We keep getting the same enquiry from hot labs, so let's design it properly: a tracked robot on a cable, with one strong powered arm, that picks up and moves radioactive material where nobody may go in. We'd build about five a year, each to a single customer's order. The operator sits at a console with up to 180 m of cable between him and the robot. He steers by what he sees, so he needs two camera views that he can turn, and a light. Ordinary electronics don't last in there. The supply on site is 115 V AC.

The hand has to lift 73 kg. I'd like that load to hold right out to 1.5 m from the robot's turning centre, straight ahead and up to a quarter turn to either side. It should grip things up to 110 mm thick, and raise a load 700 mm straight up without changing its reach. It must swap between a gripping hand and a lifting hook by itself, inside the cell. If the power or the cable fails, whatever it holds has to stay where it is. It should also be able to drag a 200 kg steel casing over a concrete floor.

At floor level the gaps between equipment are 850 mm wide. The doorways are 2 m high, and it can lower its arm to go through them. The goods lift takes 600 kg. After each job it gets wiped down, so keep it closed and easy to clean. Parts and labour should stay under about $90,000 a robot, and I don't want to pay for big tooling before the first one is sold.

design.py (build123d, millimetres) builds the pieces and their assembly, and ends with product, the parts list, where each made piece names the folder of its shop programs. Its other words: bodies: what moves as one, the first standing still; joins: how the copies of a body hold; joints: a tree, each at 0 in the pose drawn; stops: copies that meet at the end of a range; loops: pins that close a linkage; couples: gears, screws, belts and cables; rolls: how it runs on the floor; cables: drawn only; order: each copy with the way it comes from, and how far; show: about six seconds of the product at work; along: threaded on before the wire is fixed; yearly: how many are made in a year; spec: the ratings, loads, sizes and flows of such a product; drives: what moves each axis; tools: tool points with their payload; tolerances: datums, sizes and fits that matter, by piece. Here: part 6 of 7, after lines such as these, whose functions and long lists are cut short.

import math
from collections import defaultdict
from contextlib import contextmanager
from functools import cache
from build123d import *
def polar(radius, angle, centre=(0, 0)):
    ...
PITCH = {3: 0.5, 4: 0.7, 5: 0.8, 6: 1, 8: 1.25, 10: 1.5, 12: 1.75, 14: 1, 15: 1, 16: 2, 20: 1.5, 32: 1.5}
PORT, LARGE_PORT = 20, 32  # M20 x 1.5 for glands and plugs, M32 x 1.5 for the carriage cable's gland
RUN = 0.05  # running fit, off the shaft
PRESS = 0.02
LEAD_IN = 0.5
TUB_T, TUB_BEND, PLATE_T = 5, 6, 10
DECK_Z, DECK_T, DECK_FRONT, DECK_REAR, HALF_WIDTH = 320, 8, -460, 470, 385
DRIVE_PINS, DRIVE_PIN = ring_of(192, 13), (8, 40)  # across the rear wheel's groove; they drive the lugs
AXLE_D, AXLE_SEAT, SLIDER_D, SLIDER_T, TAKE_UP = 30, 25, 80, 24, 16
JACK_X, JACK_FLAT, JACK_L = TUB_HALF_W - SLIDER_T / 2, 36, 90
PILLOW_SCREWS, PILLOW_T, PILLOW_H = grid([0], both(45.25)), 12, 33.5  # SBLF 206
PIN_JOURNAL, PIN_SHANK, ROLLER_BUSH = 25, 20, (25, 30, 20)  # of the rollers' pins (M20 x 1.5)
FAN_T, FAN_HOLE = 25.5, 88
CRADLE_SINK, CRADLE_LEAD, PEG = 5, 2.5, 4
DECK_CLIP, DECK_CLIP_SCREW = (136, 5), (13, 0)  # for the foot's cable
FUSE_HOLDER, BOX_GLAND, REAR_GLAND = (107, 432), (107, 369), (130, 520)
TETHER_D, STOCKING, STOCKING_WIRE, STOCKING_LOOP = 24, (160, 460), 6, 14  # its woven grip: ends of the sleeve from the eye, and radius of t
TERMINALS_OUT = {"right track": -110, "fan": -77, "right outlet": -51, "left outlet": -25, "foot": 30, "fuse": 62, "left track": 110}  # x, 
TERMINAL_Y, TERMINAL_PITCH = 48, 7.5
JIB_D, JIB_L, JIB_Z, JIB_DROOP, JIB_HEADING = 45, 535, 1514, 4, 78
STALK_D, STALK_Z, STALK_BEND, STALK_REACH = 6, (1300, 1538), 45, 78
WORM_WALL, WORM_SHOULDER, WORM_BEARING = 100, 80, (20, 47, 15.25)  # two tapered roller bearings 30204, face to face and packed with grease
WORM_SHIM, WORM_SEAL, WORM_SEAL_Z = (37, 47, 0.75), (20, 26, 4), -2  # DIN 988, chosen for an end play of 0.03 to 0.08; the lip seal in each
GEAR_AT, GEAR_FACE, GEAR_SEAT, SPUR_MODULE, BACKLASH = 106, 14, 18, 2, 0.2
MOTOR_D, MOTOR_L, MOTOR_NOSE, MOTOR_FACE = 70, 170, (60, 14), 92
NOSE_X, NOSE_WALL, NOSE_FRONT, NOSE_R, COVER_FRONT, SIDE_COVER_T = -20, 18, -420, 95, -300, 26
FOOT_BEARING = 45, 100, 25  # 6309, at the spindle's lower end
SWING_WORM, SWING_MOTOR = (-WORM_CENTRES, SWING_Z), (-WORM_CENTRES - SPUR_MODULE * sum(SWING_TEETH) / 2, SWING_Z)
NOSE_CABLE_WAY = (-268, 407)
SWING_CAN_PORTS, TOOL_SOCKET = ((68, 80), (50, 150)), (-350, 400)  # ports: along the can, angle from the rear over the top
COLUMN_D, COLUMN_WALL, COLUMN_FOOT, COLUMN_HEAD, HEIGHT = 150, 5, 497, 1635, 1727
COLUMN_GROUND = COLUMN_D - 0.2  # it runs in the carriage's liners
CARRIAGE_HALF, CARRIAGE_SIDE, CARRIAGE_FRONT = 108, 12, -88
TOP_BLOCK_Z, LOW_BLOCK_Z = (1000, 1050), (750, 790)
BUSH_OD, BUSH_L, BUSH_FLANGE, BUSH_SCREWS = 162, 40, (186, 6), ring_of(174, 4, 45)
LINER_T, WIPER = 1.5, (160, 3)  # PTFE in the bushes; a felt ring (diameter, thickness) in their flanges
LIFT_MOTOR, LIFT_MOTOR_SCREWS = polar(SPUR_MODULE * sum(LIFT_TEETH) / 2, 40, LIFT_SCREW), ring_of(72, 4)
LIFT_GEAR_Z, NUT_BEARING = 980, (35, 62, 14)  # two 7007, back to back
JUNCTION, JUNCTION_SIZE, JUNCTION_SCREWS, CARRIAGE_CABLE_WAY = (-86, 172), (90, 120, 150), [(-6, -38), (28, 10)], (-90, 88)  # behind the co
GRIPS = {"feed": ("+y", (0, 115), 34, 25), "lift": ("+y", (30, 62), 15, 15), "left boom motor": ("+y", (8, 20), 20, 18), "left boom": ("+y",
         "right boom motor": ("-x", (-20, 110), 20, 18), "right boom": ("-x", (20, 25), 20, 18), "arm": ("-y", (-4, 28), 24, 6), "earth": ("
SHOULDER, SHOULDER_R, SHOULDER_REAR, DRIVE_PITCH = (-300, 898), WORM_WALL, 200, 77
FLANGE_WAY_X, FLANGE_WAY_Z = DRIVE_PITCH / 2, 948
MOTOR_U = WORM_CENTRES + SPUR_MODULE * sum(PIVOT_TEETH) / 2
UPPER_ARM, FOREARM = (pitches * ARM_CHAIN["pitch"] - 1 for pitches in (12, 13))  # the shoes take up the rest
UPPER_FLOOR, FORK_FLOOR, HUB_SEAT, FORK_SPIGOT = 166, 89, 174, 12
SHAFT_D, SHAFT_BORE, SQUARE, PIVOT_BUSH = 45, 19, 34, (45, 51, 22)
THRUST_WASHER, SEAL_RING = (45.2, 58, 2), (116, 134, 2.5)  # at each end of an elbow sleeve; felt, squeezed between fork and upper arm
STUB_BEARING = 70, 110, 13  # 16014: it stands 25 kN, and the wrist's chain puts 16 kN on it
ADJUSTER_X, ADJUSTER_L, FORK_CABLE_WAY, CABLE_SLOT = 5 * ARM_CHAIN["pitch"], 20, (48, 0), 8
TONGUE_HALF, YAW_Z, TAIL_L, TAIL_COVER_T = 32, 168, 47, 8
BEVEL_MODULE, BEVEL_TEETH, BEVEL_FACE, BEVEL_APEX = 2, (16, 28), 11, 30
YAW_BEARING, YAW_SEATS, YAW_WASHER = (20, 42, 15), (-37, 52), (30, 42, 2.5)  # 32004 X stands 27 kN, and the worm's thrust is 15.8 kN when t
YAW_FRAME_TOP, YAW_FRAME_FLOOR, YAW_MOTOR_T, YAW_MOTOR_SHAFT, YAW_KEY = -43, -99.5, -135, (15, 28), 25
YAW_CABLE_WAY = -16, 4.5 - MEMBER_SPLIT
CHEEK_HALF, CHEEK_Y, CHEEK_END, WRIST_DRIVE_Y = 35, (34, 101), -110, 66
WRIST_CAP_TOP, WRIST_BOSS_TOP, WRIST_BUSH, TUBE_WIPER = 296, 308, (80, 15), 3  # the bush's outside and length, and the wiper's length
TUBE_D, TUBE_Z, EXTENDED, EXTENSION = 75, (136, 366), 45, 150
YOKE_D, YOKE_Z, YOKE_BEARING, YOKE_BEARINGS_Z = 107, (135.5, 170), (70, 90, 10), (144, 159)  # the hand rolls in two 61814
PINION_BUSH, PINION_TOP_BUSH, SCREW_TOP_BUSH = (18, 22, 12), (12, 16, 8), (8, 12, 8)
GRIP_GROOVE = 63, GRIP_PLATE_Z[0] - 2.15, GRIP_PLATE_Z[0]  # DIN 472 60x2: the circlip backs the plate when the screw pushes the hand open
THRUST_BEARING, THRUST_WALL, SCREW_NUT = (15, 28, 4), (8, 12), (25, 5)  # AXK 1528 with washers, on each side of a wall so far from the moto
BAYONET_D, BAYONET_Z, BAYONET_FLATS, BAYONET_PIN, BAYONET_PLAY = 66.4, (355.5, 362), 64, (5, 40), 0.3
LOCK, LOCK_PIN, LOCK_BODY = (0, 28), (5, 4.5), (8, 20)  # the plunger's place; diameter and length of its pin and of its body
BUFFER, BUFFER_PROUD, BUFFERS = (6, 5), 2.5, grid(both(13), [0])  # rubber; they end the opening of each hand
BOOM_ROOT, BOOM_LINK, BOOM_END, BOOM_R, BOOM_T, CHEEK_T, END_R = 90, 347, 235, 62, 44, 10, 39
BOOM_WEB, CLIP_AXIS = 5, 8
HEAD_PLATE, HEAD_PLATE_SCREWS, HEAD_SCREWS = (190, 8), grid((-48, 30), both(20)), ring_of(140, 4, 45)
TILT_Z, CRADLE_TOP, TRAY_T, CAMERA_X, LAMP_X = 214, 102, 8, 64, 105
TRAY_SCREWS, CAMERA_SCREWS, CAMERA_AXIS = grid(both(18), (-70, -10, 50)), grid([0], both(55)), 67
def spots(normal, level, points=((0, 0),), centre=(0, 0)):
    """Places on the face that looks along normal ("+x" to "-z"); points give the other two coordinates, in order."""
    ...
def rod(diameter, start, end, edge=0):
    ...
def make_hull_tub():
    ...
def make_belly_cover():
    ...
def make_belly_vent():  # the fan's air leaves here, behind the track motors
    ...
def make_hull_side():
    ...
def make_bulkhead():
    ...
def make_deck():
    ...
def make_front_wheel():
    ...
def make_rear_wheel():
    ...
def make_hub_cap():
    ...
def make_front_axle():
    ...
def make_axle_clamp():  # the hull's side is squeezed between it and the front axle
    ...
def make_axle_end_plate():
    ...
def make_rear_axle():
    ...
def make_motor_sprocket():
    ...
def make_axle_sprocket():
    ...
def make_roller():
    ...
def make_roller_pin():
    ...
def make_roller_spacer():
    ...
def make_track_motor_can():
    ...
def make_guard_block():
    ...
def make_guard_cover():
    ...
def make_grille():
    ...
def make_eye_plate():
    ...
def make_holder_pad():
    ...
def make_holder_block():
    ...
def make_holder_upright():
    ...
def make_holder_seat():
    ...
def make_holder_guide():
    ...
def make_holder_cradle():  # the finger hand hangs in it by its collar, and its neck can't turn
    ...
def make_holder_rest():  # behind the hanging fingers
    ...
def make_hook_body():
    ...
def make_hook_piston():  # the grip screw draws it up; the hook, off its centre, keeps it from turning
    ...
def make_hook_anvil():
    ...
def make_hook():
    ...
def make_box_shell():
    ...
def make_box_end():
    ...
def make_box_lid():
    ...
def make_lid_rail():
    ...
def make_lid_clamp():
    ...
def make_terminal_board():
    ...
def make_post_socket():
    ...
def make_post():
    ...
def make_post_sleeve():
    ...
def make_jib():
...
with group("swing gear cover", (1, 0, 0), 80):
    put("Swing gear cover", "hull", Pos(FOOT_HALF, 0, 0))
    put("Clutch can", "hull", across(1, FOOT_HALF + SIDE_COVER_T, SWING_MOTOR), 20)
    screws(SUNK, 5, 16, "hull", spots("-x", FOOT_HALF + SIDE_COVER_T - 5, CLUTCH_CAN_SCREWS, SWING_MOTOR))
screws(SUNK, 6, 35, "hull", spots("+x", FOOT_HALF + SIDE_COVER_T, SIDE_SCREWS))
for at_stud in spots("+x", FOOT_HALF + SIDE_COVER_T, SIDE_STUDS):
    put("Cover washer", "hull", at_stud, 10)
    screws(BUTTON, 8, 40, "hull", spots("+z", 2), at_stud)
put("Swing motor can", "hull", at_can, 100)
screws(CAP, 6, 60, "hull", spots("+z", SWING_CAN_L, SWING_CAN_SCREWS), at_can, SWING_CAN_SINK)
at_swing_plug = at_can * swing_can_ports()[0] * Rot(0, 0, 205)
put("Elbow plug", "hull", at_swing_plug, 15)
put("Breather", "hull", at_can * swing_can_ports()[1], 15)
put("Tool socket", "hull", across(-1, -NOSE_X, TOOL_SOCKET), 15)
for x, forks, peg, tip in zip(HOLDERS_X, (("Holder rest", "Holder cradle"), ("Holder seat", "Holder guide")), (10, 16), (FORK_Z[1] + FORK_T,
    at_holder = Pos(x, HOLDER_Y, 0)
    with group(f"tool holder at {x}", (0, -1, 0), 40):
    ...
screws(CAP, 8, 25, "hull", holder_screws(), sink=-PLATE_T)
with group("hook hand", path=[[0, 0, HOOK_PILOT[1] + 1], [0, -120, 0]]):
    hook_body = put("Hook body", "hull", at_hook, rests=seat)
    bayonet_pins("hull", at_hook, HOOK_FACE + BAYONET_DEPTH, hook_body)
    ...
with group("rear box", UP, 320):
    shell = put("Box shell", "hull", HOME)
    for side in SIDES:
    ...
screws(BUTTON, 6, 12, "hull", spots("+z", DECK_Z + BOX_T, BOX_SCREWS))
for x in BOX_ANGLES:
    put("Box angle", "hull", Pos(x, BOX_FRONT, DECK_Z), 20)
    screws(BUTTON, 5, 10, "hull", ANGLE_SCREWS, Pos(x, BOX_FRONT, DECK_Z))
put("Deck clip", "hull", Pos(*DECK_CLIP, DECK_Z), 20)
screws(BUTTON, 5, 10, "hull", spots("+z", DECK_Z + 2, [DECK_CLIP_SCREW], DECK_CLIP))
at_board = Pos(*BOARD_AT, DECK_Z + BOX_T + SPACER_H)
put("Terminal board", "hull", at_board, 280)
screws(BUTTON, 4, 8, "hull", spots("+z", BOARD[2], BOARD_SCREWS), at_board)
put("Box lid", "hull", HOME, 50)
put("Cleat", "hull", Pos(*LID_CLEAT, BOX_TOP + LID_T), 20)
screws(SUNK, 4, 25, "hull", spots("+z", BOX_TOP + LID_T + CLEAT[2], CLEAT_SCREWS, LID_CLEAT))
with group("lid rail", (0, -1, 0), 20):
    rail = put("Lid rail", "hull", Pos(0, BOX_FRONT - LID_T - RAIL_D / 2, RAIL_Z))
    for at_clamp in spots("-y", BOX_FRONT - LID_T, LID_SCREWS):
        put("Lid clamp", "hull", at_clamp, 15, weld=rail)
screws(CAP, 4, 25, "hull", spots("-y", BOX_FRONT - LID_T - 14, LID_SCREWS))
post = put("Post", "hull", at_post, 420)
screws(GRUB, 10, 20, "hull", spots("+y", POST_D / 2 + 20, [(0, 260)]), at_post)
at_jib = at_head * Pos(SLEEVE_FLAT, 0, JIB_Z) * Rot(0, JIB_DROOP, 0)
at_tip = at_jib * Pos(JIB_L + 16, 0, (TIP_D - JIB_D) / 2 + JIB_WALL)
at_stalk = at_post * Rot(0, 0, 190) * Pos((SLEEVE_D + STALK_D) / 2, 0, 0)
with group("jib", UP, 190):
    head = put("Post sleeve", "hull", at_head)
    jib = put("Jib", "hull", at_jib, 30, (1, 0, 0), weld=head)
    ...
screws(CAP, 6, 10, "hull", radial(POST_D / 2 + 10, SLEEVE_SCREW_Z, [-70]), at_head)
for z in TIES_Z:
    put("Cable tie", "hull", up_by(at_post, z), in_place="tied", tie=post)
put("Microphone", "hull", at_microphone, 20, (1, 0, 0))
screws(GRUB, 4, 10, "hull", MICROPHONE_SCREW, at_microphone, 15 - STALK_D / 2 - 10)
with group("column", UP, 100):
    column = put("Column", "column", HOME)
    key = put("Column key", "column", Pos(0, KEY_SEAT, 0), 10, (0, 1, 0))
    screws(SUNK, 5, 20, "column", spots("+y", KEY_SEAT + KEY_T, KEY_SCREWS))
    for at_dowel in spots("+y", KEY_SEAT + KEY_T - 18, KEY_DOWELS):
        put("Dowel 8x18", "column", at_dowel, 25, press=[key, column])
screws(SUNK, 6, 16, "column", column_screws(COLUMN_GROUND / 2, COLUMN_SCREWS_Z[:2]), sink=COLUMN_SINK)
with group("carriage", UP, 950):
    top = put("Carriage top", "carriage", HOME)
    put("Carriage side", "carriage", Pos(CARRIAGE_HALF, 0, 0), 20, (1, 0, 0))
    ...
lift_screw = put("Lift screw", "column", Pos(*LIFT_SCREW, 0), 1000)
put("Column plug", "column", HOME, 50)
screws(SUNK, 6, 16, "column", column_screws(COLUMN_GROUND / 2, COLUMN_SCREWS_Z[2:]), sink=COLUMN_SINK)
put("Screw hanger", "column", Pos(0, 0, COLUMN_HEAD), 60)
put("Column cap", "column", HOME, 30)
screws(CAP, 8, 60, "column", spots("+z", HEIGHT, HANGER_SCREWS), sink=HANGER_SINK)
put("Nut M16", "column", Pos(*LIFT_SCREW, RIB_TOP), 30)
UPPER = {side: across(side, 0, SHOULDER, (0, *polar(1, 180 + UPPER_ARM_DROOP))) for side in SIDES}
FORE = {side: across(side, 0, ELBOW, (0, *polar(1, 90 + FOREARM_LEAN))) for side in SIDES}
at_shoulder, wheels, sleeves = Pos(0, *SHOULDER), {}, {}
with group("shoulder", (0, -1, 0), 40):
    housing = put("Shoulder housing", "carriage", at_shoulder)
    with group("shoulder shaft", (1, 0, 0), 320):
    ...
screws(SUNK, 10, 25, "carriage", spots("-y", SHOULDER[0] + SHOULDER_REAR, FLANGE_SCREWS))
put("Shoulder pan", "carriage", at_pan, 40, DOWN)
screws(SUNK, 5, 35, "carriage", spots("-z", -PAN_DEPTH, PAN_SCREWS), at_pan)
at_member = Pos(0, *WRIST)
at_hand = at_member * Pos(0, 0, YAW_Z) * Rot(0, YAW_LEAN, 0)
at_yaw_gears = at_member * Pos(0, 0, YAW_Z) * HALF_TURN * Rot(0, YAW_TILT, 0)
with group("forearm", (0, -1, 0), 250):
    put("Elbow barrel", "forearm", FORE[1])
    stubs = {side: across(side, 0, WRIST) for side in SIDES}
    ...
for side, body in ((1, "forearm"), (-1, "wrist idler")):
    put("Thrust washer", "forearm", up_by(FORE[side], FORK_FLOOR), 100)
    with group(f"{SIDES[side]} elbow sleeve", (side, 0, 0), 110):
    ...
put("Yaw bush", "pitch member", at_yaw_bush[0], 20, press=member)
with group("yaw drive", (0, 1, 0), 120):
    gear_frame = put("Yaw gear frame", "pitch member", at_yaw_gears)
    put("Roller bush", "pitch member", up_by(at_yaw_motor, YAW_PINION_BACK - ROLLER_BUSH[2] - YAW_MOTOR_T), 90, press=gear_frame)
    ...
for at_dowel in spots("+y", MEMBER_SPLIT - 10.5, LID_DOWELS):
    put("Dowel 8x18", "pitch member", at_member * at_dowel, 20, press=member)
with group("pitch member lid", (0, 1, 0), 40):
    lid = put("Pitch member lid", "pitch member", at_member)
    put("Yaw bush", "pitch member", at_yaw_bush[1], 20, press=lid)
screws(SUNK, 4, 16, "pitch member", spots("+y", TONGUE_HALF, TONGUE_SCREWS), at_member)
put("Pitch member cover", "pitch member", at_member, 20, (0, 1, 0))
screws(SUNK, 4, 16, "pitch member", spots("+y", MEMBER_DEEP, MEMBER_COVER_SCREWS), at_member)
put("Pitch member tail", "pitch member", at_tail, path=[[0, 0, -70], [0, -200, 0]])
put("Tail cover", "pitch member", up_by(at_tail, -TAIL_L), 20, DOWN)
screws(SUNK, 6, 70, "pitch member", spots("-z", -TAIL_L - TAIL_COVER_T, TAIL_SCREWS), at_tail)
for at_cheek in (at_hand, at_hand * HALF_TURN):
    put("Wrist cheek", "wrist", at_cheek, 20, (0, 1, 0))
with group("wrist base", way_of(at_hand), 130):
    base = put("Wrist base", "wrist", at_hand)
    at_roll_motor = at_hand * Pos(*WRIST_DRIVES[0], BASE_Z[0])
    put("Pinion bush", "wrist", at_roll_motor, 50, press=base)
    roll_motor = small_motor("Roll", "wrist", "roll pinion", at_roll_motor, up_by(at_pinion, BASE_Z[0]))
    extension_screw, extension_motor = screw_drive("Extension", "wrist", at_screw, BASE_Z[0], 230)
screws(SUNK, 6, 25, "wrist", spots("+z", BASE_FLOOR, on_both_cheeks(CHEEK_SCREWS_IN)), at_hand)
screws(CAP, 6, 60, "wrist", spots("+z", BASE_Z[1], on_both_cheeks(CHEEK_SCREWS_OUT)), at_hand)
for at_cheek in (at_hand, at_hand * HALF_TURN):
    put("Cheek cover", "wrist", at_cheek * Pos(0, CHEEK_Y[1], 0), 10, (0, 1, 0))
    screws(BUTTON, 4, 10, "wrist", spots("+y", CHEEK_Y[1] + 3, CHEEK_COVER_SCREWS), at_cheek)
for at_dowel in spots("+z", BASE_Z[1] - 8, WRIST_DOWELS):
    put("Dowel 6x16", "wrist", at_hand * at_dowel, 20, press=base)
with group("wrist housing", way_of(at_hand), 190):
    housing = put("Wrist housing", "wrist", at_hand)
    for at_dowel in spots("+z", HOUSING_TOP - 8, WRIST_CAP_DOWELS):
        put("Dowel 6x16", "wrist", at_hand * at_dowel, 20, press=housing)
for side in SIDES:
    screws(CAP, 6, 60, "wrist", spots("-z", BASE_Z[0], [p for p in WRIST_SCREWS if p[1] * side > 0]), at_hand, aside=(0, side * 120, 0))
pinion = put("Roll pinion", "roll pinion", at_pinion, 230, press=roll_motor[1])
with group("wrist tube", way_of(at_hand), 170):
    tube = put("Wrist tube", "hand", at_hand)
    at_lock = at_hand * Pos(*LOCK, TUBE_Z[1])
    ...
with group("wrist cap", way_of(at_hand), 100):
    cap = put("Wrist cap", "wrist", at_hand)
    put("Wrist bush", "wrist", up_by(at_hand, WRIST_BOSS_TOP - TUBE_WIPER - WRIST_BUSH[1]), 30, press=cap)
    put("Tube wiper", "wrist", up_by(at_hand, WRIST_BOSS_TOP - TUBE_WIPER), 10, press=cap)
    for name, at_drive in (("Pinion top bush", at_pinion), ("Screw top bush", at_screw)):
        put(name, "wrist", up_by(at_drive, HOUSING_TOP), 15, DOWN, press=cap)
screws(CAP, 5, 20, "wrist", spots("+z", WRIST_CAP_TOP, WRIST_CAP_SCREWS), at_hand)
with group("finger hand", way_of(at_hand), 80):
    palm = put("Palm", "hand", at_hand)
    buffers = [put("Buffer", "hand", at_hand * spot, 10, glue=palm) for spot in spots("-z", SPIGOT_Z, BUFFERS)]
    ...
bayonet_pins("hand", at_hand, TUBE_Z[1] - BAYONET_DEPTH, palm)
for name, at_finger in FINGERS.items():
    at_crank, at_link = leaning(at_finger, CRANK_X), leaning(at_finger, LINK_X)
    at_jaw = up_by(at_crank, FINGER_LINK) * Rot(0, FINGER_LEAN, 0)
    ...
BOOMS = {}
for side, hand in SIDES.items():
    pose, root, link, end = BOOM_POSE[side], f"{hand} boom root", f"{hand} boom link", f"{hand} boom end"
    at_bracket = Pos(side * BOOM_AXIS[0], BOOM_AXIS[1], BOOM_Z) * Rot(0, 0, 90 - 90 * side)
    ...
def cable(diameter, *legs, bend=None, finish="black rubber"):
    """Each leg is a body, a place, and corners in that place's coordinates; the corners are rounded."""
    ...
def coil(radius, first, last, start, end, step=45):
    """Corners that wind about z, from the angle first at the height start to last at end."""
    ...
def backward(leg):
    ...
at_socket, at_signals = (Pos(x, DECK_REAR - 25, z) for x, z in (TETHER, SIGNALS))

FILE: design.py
# To the foot: swing motor and tool socket
PLUG_OUTLET = (ELBOW_PLUG[1] + 45, 0, ELBOW_PLUG[0]), (ELBOW_PLUG[1], 0, ELBOW_PLUG[0])
cable(10, ("hull", at_board, (TERMINALS_OUT["foot"], -TERMINAL_Y, 7), (TERMINALS_OUT["foot"], -88, 7)),
      ("hull", HOME, (BOX_GLAND[0], 205, BOX_GLAND[1]), (BOX_GLAND[0], 125, BOX_GLAND[1])),
      ("hull", Pos(*DECK_CLIP, DECK_Z + CLIP_AXIS), (0, 38, 0), (0, -95, 0)), ("hull", HOME, (165, -45, 450), (112, -125, 503)), ("hull", at_swing_plug, *PLUG_OUTLET), bend=40)
cable(6, ("hull", at_swing_plug, (0, -3, -9), (0, -3, -32)), ("hull", HOME, (-100, *SWING_MOTOR), (MOTOR_FACE - MOTOR_L, *SWING_MOTOR)))
cable(7, ("hull", at_swing_plug, (0, 4, -9), (0, 4, -38)), ("hull", HOME, (-75, *NOSE_CABLE_WAY), (30, *NOSE_CABLE_WAY), (30, *TOOL_SOCKET), (NOSE_X + 9, *TOOL_SOCKET)))

# The power tether hangs slack from its socket to its grip, and trails on the floor; the signal tether goes up the post, in coils along the jib, and down.
cable(TETHER_D, ("hull", at_socket, (0, 41, 0), (0, 165, 0)), ("hull", at_stocking, (0, STOCKING_AXIS, 55), (0, STOCKING_AXIS, 615)), ("hull", HOME, (-300, 1400, TETHER_D / 2)), bend=85)
along_jib = at_jib * Pos(0, 0, -JIB_D / 2 - 112) * Rot(0, 90, 0)
cable(12, ("hull", at_signals, (0, 41, 0), (0, 150, 0)), ("hull", at_post, (-18, 34, 620), (-18, 34, 1250)), ("hull", along_jib, *coil(148, 45, 135 + 10 * 360, 110, 480, 90)),
      ("hull", at_tip, (45, -36, -35), (75, -32, -180)), ("hull", HOME, (450, 1090, 120), (450, 1300, 6), (450, 1560, 6)), bend=105)
cable(3, ("hull", at_stalk, (STALK_REACH, 0, STALK_Z[1] - 32), (STALK_REACH, 0, 1470), (2, -8, 1420), (2, -8, 620)), ("hull", at_signals, (14, 100, 0), (14, 41, 0)), bend=40)

# From the socket to the carriage, with a loop for swing and lift
at_junction = Pos(*JUNCTION, TOP_BLOCK_Z[1])


def from_grip(name, reach):
    return "carriage", at_junction * grip_place(name), (0, 0, GRIPS[name][3]), (0, 0, GRIPS[name][3] + reach)


cable(18, ("hull", at_socket, (4, 0, 10), (4, -75, 10)),
      ("hull", HOME, (REAR_GLAND[0], 385, REAR_GLAND[1]), (REAR_GLAND[0], 590, REAR_GLAND[1]), (49, 532, 720), (49, 532, 1290), (-25, 545, 1410), (-110, 450, 1300)),
      ("carriage", at_junction, (-60, 250, -380), (0, 150, -300)), backward(from_grip("feed", 65)), bend=60)
cable(2.5, from_grip("earth", 7), ("carriage", at_carriage_earth, (-7, 0, 0.5)), finish="green and yellow plastic")
cable(7, from_grip("lift", 30), ("carriage", at_junction, (229, 100, 62), (229, 50, 268)), ("carriage", Pos(*LIFT_MOTOR, TOP_BLOCK_Z[1]), (-35, 0, 272), (-35, 0, 246)), finish="light grey plastic")
cable(10, from_grip("left boom motor", 50), ("carriage", at_junction, (324, 100, 20), (359, -70, 130), (354, -80, 245)), ("carriage", BOOMS[1]["motor"], (0, 0, 122), (0, 0, 88)), bend=45)
cable(10, from_grip("right boom motor", 60), ("carriage", at_junction, (-190, -60, 255)), ("carriage", BOOMS[-1]["motor"], (0, 0, 135), (0, 0, 88)), bend=45)

# Booms, heads, cameras and lamp
CLIPPED = BOOM_WEB + CLIP_AXIS - BOOM_T / 2
for side, hand in SIDES.items():
    boom, camera = BOOMS[side], f"{hand} camera"
    start = [(250, 125, 80), (250, -40, 175), (205, -100, 175), (205, -100, 45), (284, -60, 45)] if side > 0 else []
    slack = (40, 95, 0) if side > 0 else (25, -150, -55)  # a loop behind the root pays out as the boom swings forward
    over = [(60, 55, 40), (95, 50, 85), (100, -66, 85)] if side > 0 else [(150, -60, -6), (230, -115, -6)]
    cable(10, from_grip(f"{hand} boom", 65), ("carriage", at_junction, *start), (f"{hand} boom root", boom["root"], slack),
          (f"{hand} boom link", boom["link"], (70, side * 46, 0), (135, side * CLIPPED, 0), (BOOM_LINK - 135, side * CLIPPED, 0), (BOOM_LINK - 70, side * 46, 0)), (f"{hand} boom end", boom["end"], (0, side * 65, 0), *over),
          (f"{hand} boom end", boom["plug"], *PLUG_OUTLET), bend=50)
    cable(5, (f"{hand} boom end", boom["port"], (0, 0, -9), (0, 0, -30)), (f"{hand} boom end", boom["end"], (BOOM_END, 0, 0), (BOOM_END, 0, END_R + HEAD_PLATE[1])))
    cable(7, (f"{hand} head", boom["pan"], (side * CAMERA_X, 100, 110), (side * CAMERA_X, 190, 110)),
          (camera, boom["camera"], (0, CAMERA_ENDS[1] + CAMERA_PLUG[0][2], -150), (0, CAMERA_ENDS[1] + CAMERA_PLUG[0][2], CAMERA_AXIS - 100)), bend=70)
cable(6, ("right head", BOOMS[-1]["pan"], (LAMP_X, 100, 130), (LAMP_X, 190, 130)), ("right camera", at_lamp, (0, 180, -60), (0, 150, CAMERA_AXIS), (0, 64, CAMERA_AXIS)), bend=50)


def to_shoulder(dx, dy, x, dz, depth=20):
    """Down through the carriage, round the column, and through the flange."""
    (u, v), z, behind = CARRIAGE_CABLE_WAY, FLANGE_WAY_Z + dz, CARRIAGE_FRONT + 6.5
    _, start, high = point(at_junction * grip_place("arm"), 0, 0, GRIPS["arm"][3])
    return ("carriage", HOME, (u + dx, start, high + dy), (u + dx, v - dy, high + dy), (u + dx, v - dy, z), (u + dx, behind, z), (x, behind, z), (x, CARRIAGE_FRONT - depth, z))


for dx, dy, x, dz, motor_x in ((-4, 4, -FLANGE_WAY_X, 6, -DRIVE_PITCH), (4, 4, -FLANGE_WAY_X, -6, 0), (4, -4, FLANGE_WAY_X, 0, DRIVE_PITCH)):
    cable(4, to_shoulder(dx, dy, x, dz, 22), ("carriage", at_shoulder, (*polar(MOTOR_D / 2, 90 - math.copysign(55, x - motor_x), (motor_x, MOTOR_U)), 50 + dz)))

# A flat cable, 3 by 8, of twelve PTFE cores, runs through the hollow shafts and the left cases to the wrist
BORE_TOP, STUB_SLOT, SIDE_Y = SHAFT_END - 3.8, STUB_TOP - CABLE_SLOT / 2, 16.5
STUB_LOOP = 58  # radius of the slack turn, which winds on to the stub as the wrist pitches
cable(3, to_shoulder(-4, -4, 2 - FLANGE_WAY_X, -1), ("carriage", at_shoulder, (-FLANGE_WAY_X, MOTOR_U, 50), (-FLANGE_WAY_X, 70, 50)), ("carriage", UPPER[1], *coil(58, -130, -40, -30, -30)),
      ("upper arm", UPPER[1], *coil(58, 10, 55, -30, -30), (0, 58, -30), (0, 0, -30), (0, 0, BORE_TOP), (57, 0, BORE_TOP), (70, 0, UPPER_FLOOR + 5)),
      ("upper arm", UPPER[1] * Pos(UPPER_ARM, 0, 0), (-70, 0, UPPER_FLOOR + 5), (-57, 0, BORE_TOP), (0, 0, BORE_TOP), (0, 0, -30), (0, 34, -30), (0, 34, -12)),
      ("forearm", FORE[1], *coil(35, 160, 15, -2, 30, 30), (34, 0, 46), (FORK_CABLE_WAY[0], 0, 57), (FORK_CABLE_WAY[0], 0, STUB_SLOT)),
      ("forearm", FORE[1] * Pos(FOREARM, 0, 0), (-150, 0, STUB_SLOT), *coil(STUB_LOOP, -120, 0, STUB_SLOT, STUB_SLOT, 40)),
      ("pitch member", stubs[1], *coil(STUB_LOOP, 150, 230, STUB_SLOT, STUB_SLOT, 40), (0, -STUB_LOOP, STUB_SLOT), (0, 0, STUB_SLOT)),
      ("pitch member", at_member, (38, 0, 0), (38, -26, 0)), ("pitch member", at_yaw_gears, (BEVEL_APEX - math.sqrt(MOTOR_D ** 2 / 4 - 26 ** 2), 26, -YAW_Z)))
cable(3, ("pitch member", at_yaw_gears, (BEVEL_APEX - math.sqrt(MOTOR_D ** 2 / 4 - YAW_CABLE_WAY[1] ** 2), YAW_CABLE_WAY[1], -160), (*YAW_CABLE_WAY, -160), (*YAW_CABLE_WAY, -88)),
      ("pitch member", at_member, (36, -YAW_CABLE_WAY[1], 130), (46, SIDE_Y, YAW_Z), (30, SIDE_Y, YAW_Z + 42)),
      ("wrist", at_hand, (-20, SIDE_Y, 44), (-46, SIDE_Y, 10), (-34, SIDE_Y, -36), (0, SIDE_Y, -46), (0, SIDE_Y, -3), (0, WRIST_DRIVE_Y - 18, -3)))
cable(4, ("wrist", at_hand, (0, WRIST_DRIVE_Y - 18, 3), (0, 18 - WRIST_DRIVE_Y, 3)))
cable(3, ("wrist", at_hand, (0, WRIST_DRIVE_Y - 21, 30), (0, 38.3, 39), (0, 40, 89), *coil(32, 135, 405, 90, 104)), ("yoke", at_hand, *coil(28, 90, 360, 108, 119), (0, 0, 120), (0, 0, YOKE_Z[0] - 3)))
cable(3, ("hand", at_hand, (26.5, 0, YOKE_Z[0] + 19), (26.5, 0, 182), (20, 0, 192)))

if __name__ == "__main__":
    assembly = Compound(children=[
        *[place * make_hull_tub() for place in places["Hull tub"]],  # Hull tub
        *[place * make_belly_cover() for place in places["Belly cover"]],  # Belly cover
        *[place * make_belly_vent() for place in places["Belly vent"]],  # Belly vent
        *[place * make_hull_side() for place in places["Hull side"]],  # Hull side
        *[place * make_bulkhead() for place in places["Bulkhead"]],  # Bulkhead
        *[place * make_deck() for place in places["Deck"]],  # Deck
        *[place * make_front_wheel() for place in places["Front wheel"]],  # Front wheel
        *[place * make_rear_wheel() for place in places["Rear wheel"]],  # Rear wheel
        *[place * make_hub_cap() for place in places["Hub cap"]],  # Hub cap
        *[place * make_front_axle() for place in places["Front axle"]],  # Front axle
        *[place * make_axle_clamp() for place in places["Axle clamp"]],  # Axle clamp
        *[place * make_rear_axle() for place in places["Rear axle"]],  # Rear axle
        *[place * make_axle_end_plate() for place in places["Axle end plate"]],  # Axle end plate
        *[place * make_motor_sprocket() for place in places["Motor sprocket"]],  # Motor sprocket
        *[place * make_axle_sprocket() for place in places["Axle sprocket"]],  # Axle sprocket
        *[place * make_roller() for place in places["Roller"]],  # Roller
        *[place * make_roller_pin() for place in places["Roller pin"]],  # Roller pin
        *[place * make_roller_spacer() for place in places["Roller spacer"]],  # Roller spacer
        *[place * make_track_motor_can() for place in places["Track motor can"]],  # Track motor can
        *[place * make_guard_block() for place in places["Guard block"]],  # Guard block
        *[place * make_guard_cover() for place in places["Guard cover"]],  # Guard cover
        *[place * make_grille() for place in places["Grille"]],  # Grille
        *[place * make_eye_plate() for place in places["Eye plate"]],  # Eye plate
        *[place * make_holder_pad() for place in places["Holder pad"]],  # Holder pad
        *[place * make_holder_block() for place in places["Holder block"]],  # Holder block
        *[place * make_holder_upright() for place in places["Holder upright"]],  # Holder upright
        *[place * make_holder_seat() for place in places["Holder seat"]],  # Holder seat
        *[place * make_holder_guide() for place in places["Holder guide"]],  # Holder guide
        *[place * make_holder_cradle() for place in places["Holder cradle"]],  # Holder cradle
        *[place * make_holder_rest() for place in places["Holder rest"]],  # Holder rest
        *[place * make_hook_body() for place in places["Hook body"]],  # Hook body
        *[place * make_hook_piston() for place in places["Hook piston"]],  # Hook piston
        *[place * make_hook_anvil() for place in places["Hook anvil"]],  # Hook anvil
        *[place * make_hook() for place in places["Hook"]],  # Hook
        *[place * make_box_shell() for place in places["Box shell"]],  # Box shell
        *[place * make_box_end() for place in places["Box end"]],  # Box end
        *[place * make_box_lid() for place in places["Box lid"]],  # Box lid
        *[place * make_lid_rail() for place in places["Lid rail"]],  # Lid rail
        *[place * make_lid_clamp() for place in places["Lid clamp"]],  # Lid clamp
        *[place * make_terminal_board() for place in places["Terminal board"]],  # Terminal board
        *[place * make_post_socket() for place in places["Post socket"]],  # Post socket
        *[place * make_post() for place in places["Post"]],  # Post
        *[place * make_post_sleeve() for place in places["Post sleeve"]],  # Post sleeve
        *[place * make_jib() for place in places["Jib"]],  # Jib
        *[place * make_jib_gusset() for place in places["Jib gusset"]],  # Jib gusset
        *[place * make_jib_tip() for place in places["Jib tip"]],  # Jib tip
        *[place * make_microphone_stalk() for place in places["Microphone stalk"]],  # Microphone stalk
        *[place * make_worm() for place in places["Worm"]],  # Worm
        *[place * make_wheel_hub() for place in places["Wheel hub"]],  # Wheel hub
        *[place * make_worm_cap() for place in places["Worm cap"]],  # Worm cap
        *[place * make_pivot_pinion() for place in places["Pivot pinion"]],  # Pivot pinion
        *[place * make_pivot_gear() for place in places["Pivot gear"]],  # Pivot gear
        *[place * make_swing_gear() for place in places["Swing gear"]],  # Swing gear
        *[place * make_swing_pinion() for place in places["Swing pinion"]],  # Swing pinion
        *[place * make_lift_pinion() for place in places["Lift pinion"]],  # Lift pinion
        *[place * make_lift_nut_gear() for place in places["Lift nut gear"]],  # Lift nut gear
        *[place * make_foot() for place in places["Foot"]],  # Foot
        *[place * make_foot_nose() for place in places["Foot nose"]],  # Foot nose
        *[place * make_foot_cover() for place in places["Foot cover"]],  # Foot cover
        *[place * make_swing_gear_cover() for place in places["Swing gear cover"]],  # Swing gear cover
        *[place * make_clutch_can() for place in places["Clutch can"]],  # Clutch can
        *[place * make_swing_motor_can() for place in places["Swing motor can"]],  # Swing motor can
        *[place * make_spindle() for place in places["Spindle"]],  # Spindle
        *[place * make_column() for place in places["Column"]],  # Column
        *[place * make_column_key() for place in places["Column key"]],  # Column key
        *[place * make_column_plug() for place in places["Column plug"]],  # Column plug
        *[place * make_screw_hanger() for place in places["Screw hanger"]],  # Screw hanger
        *[place * make_column_cap() for place in places["Column cap"]],  # Column cap
        *[place * make_carriage_top() for place in places["Carriage top"]],  # Carriage top
        *[place * make_cleat() for place in places["Cleat"]],  # Cleat
        *[place * make_carriage_bottom() for place in places["Carriage bottom"]],  # Carriage bottom
        *[place * make_carriage_side() for place in places["Carriage side"]],  # Carriage side
        *[place * make_carriage_bush() for place in places["Carriage bush"]],  # Carriage bush
        *[place * make_shoulder_housing() for place in places["Shoulder housing"]],  # Shoulder housing
        *[place * make_shoulder_end() for place in places["Shoulder end"]],  # Shoulder end
        *[place * make_shoulder_hub() for place in places["Shoulder hub"]],  # Shoulder hub
        *[place * make_stop_bar() for place in places["Stop bar"]],  # Stop bar
        *[place * make_shoulder_flange() for place in places["Shoulder flange"]],  # Shoulder flange
        *[place * make_shoulder_pan() for place in places["Shoulder pan"]],  # Shoulder pan
        *[place * make_pivot_shaft() for place in places["Pivot shaft"]],  # Pivot shaft
        *[place * make_shoulder_sleeve() for place in places["Shoulder sleeve"]],  # Shoulder sleeve
        *[place * make_elbow_sleeve() for place in places["Elbow sleeve"]],  # Elbow sleeve
        *[place * make_arm_sprocket() for place in places["Arm sprocket"]],  # Arm sprocket
        *[place * make_chain_shoe() for place in places["Chain shoe"]],  # Chain shoe
        *[place * make_upper_arm_case() for place in places["Upper arm case"]],  # Upper arm case
        *[place * make_upper_arm_cover() for place in places["Upper arm cover"]],  # Upper arm cover
        *[place * make_arm_hub() for place in places["Arm hub"]],  # Arm hub
        *[place * make_pivot_cap() for place in places["Pivot cap"]],  # Pivot cap
        *[place * make_elbow_barrel() for place in places["Elbow barrel"]],  # Elbow barrel
        *[place * make_fork_case() for place in places["Fork case"]],  # Fork case
        *[place * make_fork_cover() for place in places["Fork cover"]],  # Fork cover
        *[place * make_fork_boss() for place in places["Fork boss"]],  # Fork boss
        *[place * make_elbow_drive_plate() for place in places["Elbow drive plate"]],  # Elbow drive plate
        *[place * make_wrist_stub() for place in places["Wrist stub"]],  # Wrist stub
        *[place * make_stub_washer() for place in places["Stub washer"]],  # Stub washer
        *[place * make_pitch_member() for place in places["Pitch member"]],  # Pitch member
        *[place * make_pitch_hub() for place in places["Pitch hub"]],  # Pitch hub
        *[place * make_pitch_member_lid() for place in places["Pitch member lid"]],  # Pitch member lid
        *[place * make_pitch_member_cover() for place in places["Pitch member cover"]],  # Pitch member cover
        *[place * make_pitch_member_tail() for place in places["Pitch member tail"]],  # Pitch member tail
        *[place * make_tail_cover() for place in places["Tail cover"]],  # Tail cover
        *[place * make_yaw_shaft() for place in places["Yaw shaft"]],  # Yaw shaft
        *[place * make_yaw_worm() for place in places["Yaw worm"]],  # Yaw worm
        *[place * make_yaw_gear_frame() for place in places["Yaw gear frame"]],  # Yaw gear frame
        *[place * make_wrist_cheek() for place in places["Wrist cheek"]],  # Wrist cheek
        *[place * make_cheek_cover() for place in places["Cheek cover"]],  # Cheek cover
        *[place * make_wrist_base() for place in places["Wrist base"]],  # Wrist base
        *[place * make_wrist_housing() for place in places["Wrist housing"]],  # Wrist housing
        *[place * make_wrist_cap() for place in places["Wrist cap"]],  # Wrist cap
        *[place * make_wrist_tube() for place in places["Wrist tube"]],  # Wrist tube
        *[place * make_extension_yoke() for place in places["Extension yoke"]],  # Extension yoke
        *[place * make_roll_gear() for place in places["Roll gear"]],  # Roll gear
        *[place * make_roll_pinion() for place in places["Roll pinion"]],  # Roll pinion
        *[place * make_grip_motor_plate() for place in places["Grip motor plate"]],  # Grip motor plate
        *[place * make_grip_rod() for place in places["Grip rod"]],  # Grip rod
        *[place * make_palm() for place in places["Palm"]],  # Palm
        *[place * make_finger_link() for place in places["Finger link"]],  # Finger link
        *[place * make_finger_crank() for place in places["Finger crank"]],  # Finger crank
        *[place * make_jaw() for place in places["Jaw"]],  # Jaw
        *[place * make_boom_bracket() for place in places["Boom bracket"]],  # Boom bracket
        *[place * make_boom_root() for place in places["Boom root"]],  # Boom root
        *[place * make_boom_link() for place in places["Boom link"]],  # Boom link
        *[place * make_boom_cheek() for place in places["Boom cheek"]],  # Boom cheek
        *[place * make_boom_end() for place in places["Boom end"]],  # Boom end
        *[place * make_head_plate() for place in places["Head plate"]],  # Head plate
        *[place * make_camera_tray() for place in places["Camera tray"]],  # Camera tray
        *[place * make_track_belt() for place in places["Track belt"]],  # Track belt
        *[place * make_chain("track") for place in places["Track chain"]],  # Track chain
        *[place * make_chain("upper arm") for place in places["Upper arm chain"]],  # Upper arm chain
        *[place * make_chain("forearm") for place in places["Forearm chain"]],  # Forearm chain
        *[place * make_worm_wheel() for place in places["Worm wheel"]],  # Worm wheel
        *[place * make_yaw_wheel() for place in places["Yaw wheel"]],  # Yaw wheel
        *[place * make_motor("track") for place in places["Track motor"]],  # Track motor
        *[place * make_motor_shaft("track") for place in places["Track motor shaft"]],  # Track motor shaft
        *[place * make_motor("pivot") for place in places["Pivot motor"]],  # Pivot motor
        *[place * make_motor_shaft("pivot") for place in places["Pivot motor shaft"]],  # Pivot motor shaft
        *[place * make_motor("lift") for place in places["Lift motor"]],  # Lift motor
        *[place * make_motor_shaft("lift") for place in places["Lift motor shaft"]],  # Lift motor shaft
        *[place * make_motor("extension") for place in places["Extension motor"]],  # Extension motor
        *[place * make_motor_shaft("extension") for place in places["Extension motor shaft"]],  # Extension motor shaft
        *[place * make_motor("roll") for place in places["Roll motor"]],  # Roll motor
        *[place * make_motor_shaft("roll") for place in places["Roll motor shaft"]],  # Roll motor shaft
        *[place * make_motor("grip") for place in places["Grip motor"]],  # Grip motor
        *[place * make_motor_shaft("grip") for place in places["Grip motor shaft"]],  # Grip motor shaft
        *[place * make_motor("boom") for place in places["Boom motor"]],  # Boom motor
        *[place * make_motor_shaft("boom") for place in places["Boom motor shaft"]],  # Boom motor shaft
        *[place * revolved((0, 0), (36, 0), (36, 8), (30, 8), (30, 48), (34, 48), (34, 64), (26, 64), (26, 88, 3), (0, 88)) for place in places["Boom motor plug"]],  # Boom motor plug
        *[place * make_motor("yaw") for place in places["Yaw motor"]],  # Yaw motor
        *[place * make_motor_shaft("yaw") for place in places["Yaw motor shaft"]],  # Yaw motor shaft
        *[place * make_bevel_gear() for place in places["Bevel gear"]],  # Bevel gear
        *[place * make_bevel_pinion() for place in places["Bevel pinion"]],  # Bevel pinion
        *[place * make_slip_clutch() for place in places["Slip clutch"]],  # Slip clutch
        *[place * make_limit_switch() for place in places["Swing limit switch"]],  # Swing limit switch
        *[place * make_limit_switch_shaft() for place in places["Swing limit switch shaft"]],  # Swing limit switch shaft
        *[place * make_pillow_housing() for place in places["Axle bearing housing"]],  # Axle bearing housing
        *[place * make_ring(AXLE_D - PRESS, 40, 3.5, PILLOW_H) for place in places["Axle bearing inner ring"]],  # Axle bearing inner ring
        *[place * make_bearing((25, 52, 15), "outer") for place in places["Bearing 6205 outer ring"]],  # Bearing 6205 outer ring
        *[place * make_bearing((25, 52, 15), "inner") for place in places["Bearing 6205 inner ring"]],  # Bearing 6205 inner ring
        *[place * make_bearing(WORM_BEARING, "outer") for place in places["Bearing 30204 outer ring"]],  # Bearing 30204 outer ring
        *[place * make_bearing(WORM_BEARING, "inner") for place in places["Bearing 30204 inner ring"]],  # Bearing 30204 inner ring
        *[place * make_ring(WORM_SHIM[0], WORM_SHIM[1] - 0.2, 0, WORM_SHIM[2]) for place in places["Worm shim"]],  # Worm shim
        *[place * make_bush(WORM_SEAL) for place in places["Worm seal"]],  # Worm seal
        *[place * make_bearing(YAW_BEARING, "outer") for place in places["Bearing 32004 outer ring"]],  # Bearing 32004 outer ring
        *[place * make_bearing(YAW_BEARING, "inner") for place in places["Bearing 32004 inner ring"]],  # Bearing 32004 inner ring
        *[place * make_ring(YAW_WASHER[0], YAW_WASHER[1] - 0.2, 0, YAW_WASHER[2]) for place in places["Support washer"]],  # Support washer
        *[place * make_bearing((90, 140, 24), "outer") for place in places["Bearing 6018 outer ring"]],  # Bearing 6018 outer ring
        *[place * make_bearing((90, 140, 24), "inner") for place in places["Bearing 6018 inner ring"]],  # Bearing 6018 inner ring
        *[place * make_bearing(FOOT_BEARING, "outer") for place in places["Bearing 6309 outer ring"]],  # Bearing 6309 outer ring
        *[place * make_bearing(FOOT_BEARING, "inner") for place in places["Bearing 6309 inner ring"]],  # Bearing 6309 inner ring
        *[place * make_bearing(NUT_BEARING, "outer") for place in places["Bearing 7007 outer ring"]],  # Bearing 7007 outer ring
        *[place * make_bearing(NUT_BEARING, "inner") for place in places["Bearing 7007 inner ring"]],  # Bearing 7007 inner ring
        *[place * make_bearing((70, 100, 16), "outer") for place in places["Bearing 6914 outer ring"]],  # Bearing 6914 outer ring
        *[place * make_bearing((70, 100, 16), "inner") for place in places["Bearing 6914 inner ring"]],  # Bearing 6914 inner ring
        *[place * make_bearing(STUB_BEARING, "outer") for place in places["Bearing 16014 outer ring"]],  # Bearing 16014 outer ring
        *[place * make_bearing(STUB_BEARING, "inner") for place in places["Bearing 16014 inner ring"]],  # Bearing 16014 inner ring
        *[place * make_bearing(YOKE_BEARING, "outer") for place in places["Bearing 61814 outer ring"]],  # Bearing 61814 outer ring
        *[place * make_bearing(YOKE_BEARING, "inner") for place in places["Bearing 61814 inner ring"]],  # Bearing 61814 inner ring
        *[place * make_ring(THRUST_BEARING[0] + 0.1, THRUST_BEARING[1], 0, THRUST_BEARING[2] - 1) for place in places["Thrust bearing cage"]],  # Thrust bearing cage
        *[place * make_ring(*THRUST_BEARING[:2], THRUST_BEARING[2] - 1, THRUST_BEARING[2]) for place in places["Thrust bearing washer"]],  # Thrust bearing washer
        *[place * make_ring(25.2, 32, 0, 15) for place in places["Bearing spacer"]],  # Bearing spacer
        *[place * make_ring(70.1, 80, 0, 2) for place in places["Stub spacer"]],  # Stub spacer
        *[place * make_ring(8.4, 32, 0, 3) for place in places["End washer"]],  # End washer
        *[place * make_ring(8.4, 42, 0, 2) for place in places["Cover washer"]],  # Cover washer
        *[place * make_bush(ROLLER_BUSH) for place in places["Roller bush"]],  # Roller bush
        *[place * make_column_ring(COLUMN_D, BUSH_BORE - 2 * RUN, 1 - BUSH_L, WIPER_Z - 0.5) for place in places["Bush liner"]],  # Bush liner
        *[place * make_column_ring(COLUMN_GROUND, WIPER[0] - 2 * RUN, WIPER_Z, WIPER_Z + WIPER[1]) for place in places["Column wiper"]],  # Column wiper
        *[place * make_ring(PIVOT_BUSH[0], PIVOT_BUSH[1] + 2 * PRESS, 0, PIVOT_BUSH[2]) for place in places["Pivot bush"]],  # Pivot bush
        *[place * make_ring(*THRUST_WASHER[:2], 0, THRUST_WASHER[2]) for place in places["Thrust washer"]],  # Thrust washer
        *[place * make_ring(*SEAL_RING[:2], 0, SEAL_RING[2]) for place in places["Elbow seal"]],  # Elbow seal
        *[place * make_bush((TUBE_D + 2 * RUN, *WRIST_BUSH)) for place in places["Wrist bush"]],  # Wrist bush
        *[place * make_bush((TUBE_D, WRIST_BUSH[0], TUBE_WIPER)) for place in places["Tube wiper"]],  # Tube wiper
        *[place * make_yoke_pad() for place in places["Yoke pad"]],  # Yoke pad
        *[place * make_bush(PINION_BUSH) for place in places["Pinion bush"]],  # Pinion bush
        *[place * make_bush(PINION_TOP_BUSH) for place in places["Pinion top bush"]],  # Pinion top bush
        *[place * make_bush(SCREW_TOP_BUSH) for place in places["Screw top bush"]],  # Screw top bush
        *[place * make_flanged_bush(*PIVOT_BUSH[:2], 8, 62) for place in places["Yaw bush"]],  # Yaw bush
        *[place * make_flanged_bush(20.05, 24, 12, 32) for place in places["Boom bush"]],  # Boom bush
        *[place * make_key(GEAR_SEAT, 12) for place in places["Key 6x6x12"]],  # Key 6x6x12
        *[place * make_key(YAW_BEARING[0], YAW_KEY) for place in places["Key 6x6x25"]],  # Key 6x6x25
        *[place * make_circlip(86.5, 102, 3) for place in places["Circlip 90"]],  # Circlip 90
        *[place * make_circlip(42.5, 52, 1.75) for place in places["Circlip 45"]],  # Circlip 45
        *[place * make_circlip(33, 42, 1.5) for place in places["Circlip 35"]],  # Circlip 35
        *[place * make_circlip(67, 80, 2.5) for place in places["Circlip 70"]],  # Circlip 70
        *[place * make_circlip(52, GRIP_GROOVE[0], 2) for place in places["Circlip 60"]],  # Circlip 60
        *[place * revolved(*LIFT_SCREW_PROFILE) for place in places["Lift screw"]],  # Lift screw
        *[place * revolved(*LIFT_NUT) for place in places["Lift nut"]],  # Lift nut
        *[place * make_extension_screw() for place in places["Extension screw"]],  # Extension screw
        *[place * revolved(*EXTENSION_NUT) for place in places["Extension nut"]],  # Extension nut
        *[place * make_ring(THRUST_BEARING[0], SCREW_NUT[0], 0, SCREW_NUT[1]) for place in places["Screw lock nut"]],  # Screw lock nut
        *[place * make_grip_screw() for place in places["Grip screw"]],  # Grip screw
        *[place * revolved(*GRIP_NUT_PROFILE) for place in places["Grip nut"]],  # Grip nut
        *[place * revolved(*rod(BUFFER[0], BUFFER_PROUD - BUFFER[1], BUFFER_PROUD)) for place in places["Buffer"]],  # Buffer
        *[place * revolved((0, -LOCK_BODY[1]), (LOCK_BODY[0], -LOCK_BODY[1], LEAD_IN), (LOCK_BODY[0], 0), (LOCK_PIN[0], 0), (LOCK_PIN[0], -12), (0, -12)) for place in places["Lock plunger"]],  # Lock plunger
        *[place * revolved(*rod(LOCK_PIN[0], -7, LOCK_PIN[1], LEAD_IN)) for place in places["Lock plunger pin"]],  # Lock plunger pin
        *[place * make_slip_ring_stator() for place in places["Slip ring stator"]],  # Slip ring stator
        *[place * make_ring(30.1, 60 + 2 * PRESS, 2, 19) for place in places["Slip ring rotor"]],  # Slip ring rotor
        *[place * make_fan() for place in places["Fan"]],  # Fan
        *[place * revolved(*rod(FAN_HOLE, 0, TUB_T)) for place in places["Filter pad"]],  # Filter pad
        *[place * make_eye_bolt() for place in places["Eye bolt"]],  # Eye bolt

        *[place * make_outlet() for place in places["Outlet"]],  # Outlet
        *[place * make_socket("Tether socket") for place in places["Tether socket"]],  # Tether socket
        *[place * make_socket("Signal socket") for place in places["Signal socket"]],  # Signal socket
        *[place * make_stocking() for place in places["Tether grip"]],  # Tether grip
        *[place * make_fitting("gland") for place in places["Cable gland"]],  # Cable gland
        *[place * make_fitting("large gland") for place in places["Large cable gland"]],  # Large cable gland
        *[place * make_fitting("fuse holder") for place in places["Fuse holder"]],  # Fuse holder
        *[place * make_fitting("blank") for place in places["Blanking plug"]],  # Blanking plug
        *[place * make_fitting("breather") for place in places["Breather"]],  # Breather
        *[place * make_fitting("socket") for place in places["Tool socket"]],  # Tool socket
        *[place * make_elbow_plug() for place in places["Elbow plug"]],  # Elbow plug
        *[place * make_ring(4.3, 14, 0, 1) for place in places["Earth terminal"]],  # Earth terminal
        *[place * revolved(*GROMMET) for place in places["Grommet"]],  # Grommet
        *[place * make_post_tie() for place in places["Cable tie"]],  # Cable tie
        *[place * make_cable_clip() for place in places["Cable clip"]],  # Cable clip
        *[place * make_deck_clip() for place in places["Deck clip"]],  # Deck clip
        *[place * make_box_angle() for place in places["Box angle"]],  # Box angle
        *[place * make_spacer() for place in places["Board spacer"]],  # Board spacer
        *[place * make_junction_box() for place in places["Junction box"]],  # Junction box
        *[place * make_microphone() for place in places["Microphone"]],  # Microphone
        *[place * make_head_base() for place in places["Head base"]],  # Head base
        *[place * make_head_stops() for place in places["Head stop ring"]],  # Head stop ring
        *[place * make_head_body() for place in places["Head body"]],  # Head body
        *[place * make_head_cradle() for place in places["Head cradle"]],  # Head cradle
        *[place * make_camera() for place in places["Camera"]],  # Camera
        *[place * make_lens_turret() for place in places["Lens turret"]],  # Lens turret
        *[place * revolved(*LENS_CAP) for place in places["Lens cap"]],  # Lens cap
        *[place * make_camera_plugs() for place in places["Camera plugs"]],  # Camera plugs
        *[place * make_lamp() for place in places["Lamp"]],  # Lamp
        *[place * make_nut(6) for place in places["Weld nut M6"]],  # Weld nut M6
        *[place * make_flanged_weld_nut() for place in places["Weld nut M8"]],  # Weld nut M8
        *[place * make_ring(10.5, 20, 0, 2) for place in places["Washer M10"]],  # Washer M10
        *[place * make_dowel(5, 22) for place in places["Dowel 5x22"]],  # Dowel 5x22
        *[place * make_dowel(*BAYONET_PIN) for place in places["Dowel 5x40"]],  # Dowel 5x40
        *[place * make_nut(PORT, gland=True) for place in places["Lock nut"]],  # Lock nut
        *[place * make_nut(LARGE_PORT, gland=True) for place in places["Large lock nut"]],  # Large lock nut
        *[place * revolved(*rod(12, -JACK_L, 0, 0.6)) for place in places["Jack stud"]],  # Jack stud
        *[place * make_nut(12) for place in places["Nut M12"]],  # Nut M12
        *[place * make_nut(16) for place in places["Nut M16"]],  # Nut M16
        *[place * make_nut(PIN_SHANK) for place in places["Nut M20"]],  # Nut M20
        *[place * make_dowel(PEG, 10) for place in places["Dowel 4x10"]],  # Dowel 4x10
        *[place * make_dowel(PEG, 16) for place in places["Dowel 4x16"]],  # Dowel 4x16
        *[place * make_dowel(6, 16) for place in places["Dowel 6x16"]],  # Dowel 6x16
        *[place * make_dowel(6, 32) for place in places["Dowel 6x32"]],  # Dowel 6x32
        *[place * make_dowel(6, 60) for place in places["Dowel 6x60"]],  # Dowel 6x60
        *[place * make_dowel(8, 18) for place in places["Dowel 8x18"]],  # Dowel 8x18
        *[place * make_dowel(*DRIVE_PIN) for place in places["Dowel 8x40"]],  # Dowel 8x40
        *[place * make_dowel(8, 55) for place in places["Dowel 8x55"]],  # Dowel 8x55
        *[place * make_dowel(8, 60) for place in places["Dowel 8x60"]],  # Dowel 8x60
        *[place * make_dowel(10, 20) for place in places["Dowel 10x20"]],  # Dowel 10x20
        *[place * make_screw("ISO10642", 3, 10) for place in places["Countersunk screw M3x10"]],  # Countersunk screw M3x10
        *[place * make_screw("ISO10642", 4, 16) for place in places["Countersunk screw M4x16"]],  # Countersunk screw M4x16
        *[place * make_screw("ISO10642", 4, 20) for place in places["Countersunk screw M4x20"]],  # Countersunk screw M4x20
        *[place * make_screw("ISO10642", 4, 25) for place in places["Countersunk screw M4x25"]],  # Countersunk screw M4x25
        *[place * make_screw("ISO10642", 4, 30) for place in places["Countersunk screw M4x30"]],  # Countersunk screw M4x30
        *[place * make_screw("ISO10642", 5, 12) for place in places["Countersunk screw M5x12"]],  # Countersunk screw M5x12
        *[place * make_screw("ISO10642", 5, 16) for place in places["Countersunk screw M5x16"]],  # Countersunk screw M5x16
        *[place * make_screw("ISO10642", 5, 20) for place in places["Countersunk screw M5x20"]],  # Countersunk screw M5x20
        *[place * make_screw("ISO10642", 5, 25) for place in places["Countersunk screw M5x25"]],  # Countersunk screw M5x25
        *[place * make_screw("ISO10642", 5, 35) for place in places["Countersunk screw M5x35"]],  # Countersunk screw M5x35
        *[place * make_screw("ISO10642", 6, 16) for place in places["Countersunk screw M6x16"]],  # Countersunk screw M6x16
        *[place * make_screw("ISO10642", 6, 20) for place in places["Countersunk screw M6x20"]],  # Countersunk screw M6x20
        *[place * make_screw("ISO10642", 6, 25) for place in places["Countersunk screw M6x25"]],  # Countersunk screw M6x25
        *[place * make_screw("ISO10642", 6, 35) for place in places["Countersunk screw M6x35"]],  # Countersunk screw M6x35
        *[place * make_screw("ISO10642", 6, 70) for place in places["Countersunk screw M6x70"]],  # Countersunk screw M6x70
        *[place * make_screw("ISO10642", 8, 16) for place in places["Countersunk screw M8x16"]],  # Countersunk screw M8x16
        *[place * make_screw("ISO10642", 8, 20) for place in places["Countersunk screw M8x20"]],  # Countersunk screw M8x20
        *[place * make_screw("ISO10642", 8, 25) for place in places["Countersunk screw M8x25"]],  # Countersunk screw M8x25
        *[place * make_screw("ISO10642", 8, 30) for place in places["Countersunk screw M8x30"]],  # Countersunk screw M8x30
        *[place * make_screw("ISO10642", 10, 25) for place in places["Countersunk screw M10x25"]],  # Countersunk screw M10x25
        *[place * make_screw("ISO4026", 4, 10) for place in places["Set screw M4x10"]],  # Set screw M4x10
        *[place * make_screw("ISO4026", 5, 10) for place in places["Set screw M5x10"]],  # Set screw M5x10
        *[place * make_screw("ISO4026", 6, 12) for place in places["Set screw M6x12"]],  # Set screw M6x12
        *[place * make_screw("ISO4026", 8, 8) for place in places["Set screw M8x8"]],  # Set screw M8x8
        *[place * make_screw("ISO4026", 8, 16) for place in places["Set screw M8x16"]],  # Set screw M8x16
        *[place * make_screw("ISO4026", 8, 20) for place in places["Set screw M8x20"]],  # Set screw M8x20
        *[place * make_screw("ISO4026", 10, 20) for place in places["Set screw M10x20"]],  # Set screw M10x20
        *[place * make_screw("ISO4762", 4, 25) for place in places["Cap screw M4x25"]],  # Cap screw M4x25
        *[place * make_screw("ISO4762", 4, 30) for place in places["Cap screw M4x30"]],  # Cap screw M4x30
        *[place * make_screw("ISO4762", 5, 16) for place in places["Cap screw M5x16"]],  # Cap screw M5x16
        *[place * make_screw("ISO4762", 5, 20) for place in places["Cap screw M5x20"]],  # Cap screw M5x20
        *[place * make_screw("ISO4762", 6, 10) for place in places["Cap screw M6x10"]],  # Cap screw M6x10
        *[place * make_screw("ISO4762", 6, 16) for place in places["Cap screw M6x16"]],  # Cap screw M6x16
        *[place * make_screw("ISO4762", 6, 20) for place in places["Cap screw M6x20"]],  # Cap screw M6x20
        *[place * make_screw("ISO4762", 6, 30) for place in places["Cap screw M6x30"]],  # Cap screw M6x30
        *[place * make_screw("ISO4762", 6, 60) for place in places["Cap screw M6x60"]],  # Cap screw M6x60
        *[place * make_screw("ISO4762", 8, 20) for place in places["Cap screw M8x20"]],  # Cap screw M8x20
        *[place * make_screw("ISO4762", 8, 25) for place in places["Cap screw M8x25"]],  # Cap screw M8x25
        *[place * make_screw("ISO4762", 8, 30) for place in places["Cap screw M8x30"]],  # Cap screw M8x30
        *[place * make_screw("ISO4762", 8, 45) for place in places["Cap screw M8x45"]],  # Cap screw M8x45
        *[place * make_screw("ISO4762", 8, 60) for place in places["Cap screw M8x60"]],  # Cap screw M8x60
        *[place * make_screw("ISO4762", 10, 25) for place in places["Cap screw M10x25"]],  # Cap screw M10x25
        *[place * make_screw("ISO4762", 10, 30) for place in places["Cap screw M10x30"]],  # Cap screw M10x30
        *[place * make_screw("ISO4762", 10, 45) for place in places["Cap screw M10x45"]],  # Cap screw M10x45
        *[place * make_screw("ISO4762", 12, 30) for place in places["Cap screw M12x30"]],  # Cap screw M12x30
        *[place * make_screw("ISO4762", 12, 80) for place in places["Cap screw M12x80"]],  # Cap screw M12x80
        *[place * make_screw("ISO7380", 4, 6) for place in places["Button screw M4x6"]],  # Button screw M4x6
        *[place * make_screw("ISO7380", 4, 8) for place in places["Button screw M4x8"]],  # Button screw M4x8
        *[place * make_screw("ISO7380", 4, 10) for place in places["Button screw M4x10"]],  # Button screw M4x10
        *[place * make_screw("ISO7380", 5, 8) for place in places["Button screw M5x8"]],  # Button screw M5x8
        *[place * make_screw("ISO7380", 5, 10) for place in places["Button screw M5x10"]],  # Button screw M5x10
        *[place * make_screw("ISO7380", 6, 12) for place in places["Button screw M6x12"]],  # Button screw M6x12
        *[place * make_screw("ISO7380", 8, 20) for place in places["Button screw M8x20"]],  # Button screw M8x20
        *[place * make_screw("ISO7380", 8, 40) for place in places["Button screw M8x40"]],  # Button screw M8x40
    ])

# ---------------------------------------------------------------- product

STEEL, C45, ALLOY, STAINLESS, ALU, BRONZE = "mild steel S235", "steel C45", "alloy steel 42CrMo4", "stainless steel 304", "aluminium 6061-T6", "phosphor bronze"
SHEET_ALU, HARD_STAINLESS = "aluminium 5052-H32", "stainless steel 420"
WHITE, PALE, GREY, DARK = "#e9e9e4 paint", "#b4b5b2 paint", "#77797b paint", "#3c3e40 paint"
BLACKENED, OILED, BRIGHT, POLISHED, SATIN, ANODISED = "blackened steel", "steel", "stainless steel", "polished stainless steel", "stainless steel", "aluminium"
HARD_CHROME = "chrome"  # on the tube, so that the stainless hands don't seize on it
TRACK_DRIVE = "DC gear motor 90 V 300 W, 33 rpm, 70 N m, with clutch and brake 90 N m"
PIVOT_DRIVE = "planetary DC gear motor 90 V 250 W for short-time duty, 30 N m at 66 rpm, 100 rpm free, with adjustable slip clutch"
LIFT_DRIVE = "DC gear motor 90 V 250 W, 128 rpm, 14 N m, with slip clutch and limit switches"
YAW_DRIVE = PIVOT_DRIVE + ", shaft 15"
EXTENSION_DRIVE = "DC gear motor 90 V 50 W, 100 rpm, 3.2 N m, with slip clutch"
ROLL_DRIVE = "DC gear motor 90 V 50 W, 27 rpm, 12 N m, with slip clutch and spring-applied brake 20 N m"
GRIP_DRIVE = "DC gear motor 90 V 60 W, 160 rpm, 2.8 N m, with electric clutch"
BOOM_DRIVE = "DC gear motor 90 V 10 W, 1 rpm, 40 N m, with brake 60 N m and three cam switches"
LIMIT_SWITCH = "geared cam limit switch, 2 to 1, four change-over contacts 90 V DC 6 A, with cord grip"
LIFT_SET, EXTENSION_SET = "lead screw Tr24x5 with bronze nut, end machined", "lead screw Tr12x2 with screw-in bronze nut, ends machined"
GRIP_SET = "lead screw Tr8x1.5 with screw-in bronze nut, end machined"
NEEDLE_BEARING, PLUNGER = "needle thrust bearing AXK 1528 with two washers AS 1528", "press-in spring plunger 8x20, pin 5, stroke 5"
HEAD, CAMERA = "pan and tilt head, worm gear motors 115 V 25 W, 20 N m", "vidicon television camera 115 V 20 W with turret of three lenses"


def made(folder, material, finish, **more):
    return {"folder": folder, "material": material, "finish": finish, **more}


def bought(name, finish=None, grams=None, threads=None, **more):
    return {key: value for key, value in {"bought": name, "finish": finish, "grams": grams, "threads": threads, **more}.items() if value}


def female(where, size, depth):
    return [{"male": False, "d": size, "pitch": PITCH[size], "from": point(place), "to": point(place, 0, 0, -depth)} for place in where]


def male(size, start, end):
    return [{"male": True, "d": size, "pitch": PITCH[size], "from": [0, 0, start], "to": [0, 0, end]}]


def screw_foot_thread(face):
    return male(THRUST_BEARING[0], face + SCREW_FOOT_L, face + SCREW_NUT_Z - 1)


def gland_nut_thread(size):
    return female(spots("+z", GLAND_NUTS[size][1]), size, GLAND_NUTS[size][1])


def motor_threads(kind):
    where, size, depth = MOTORS[kind]["screws"]
    return female(spots("+z", 0, where), size, depth)


PORT_THREAD, FOOT_THREADS = male(PORT, 0, STEM[0][1]), female(spots("-z", 0, CAMERA_SCREWS), 6, 10)

product = {
    "name": "Tethered tracked manipulator robot",
    "yearly": 5,
    "pieces": {
        "Hull tub": made("hull_tub", STEEL, WHITE),
        "Belly cover": made("belly_cover", STEEL, WHITE),
        "Belly vent": made("belly_vent", STEEL, WHITE),
        "Hull side": made("hull_side", STEEL, WHITE),
        "Bulkhead": made("bulkhead", STEEL, WHITE),
        "Deck": made("deck", ALU, WHITE),
        "Front wheel": made("front_wheel", ALU, WHITE),
        "Rear wheel": made("rear_wheel", ALU, WHITE),
        "Hub cap": made("hub_cap", ALU, WHITE),
        "Front axle": made("front_axle", C45, BLACKENED, threads=female(spots("-x", -JACK_FLAT, [(0, -SLIDER_T / 2)]), 12, 18)),
        "Axle clamp": made("axle_clamp", STEEL, WHITE),
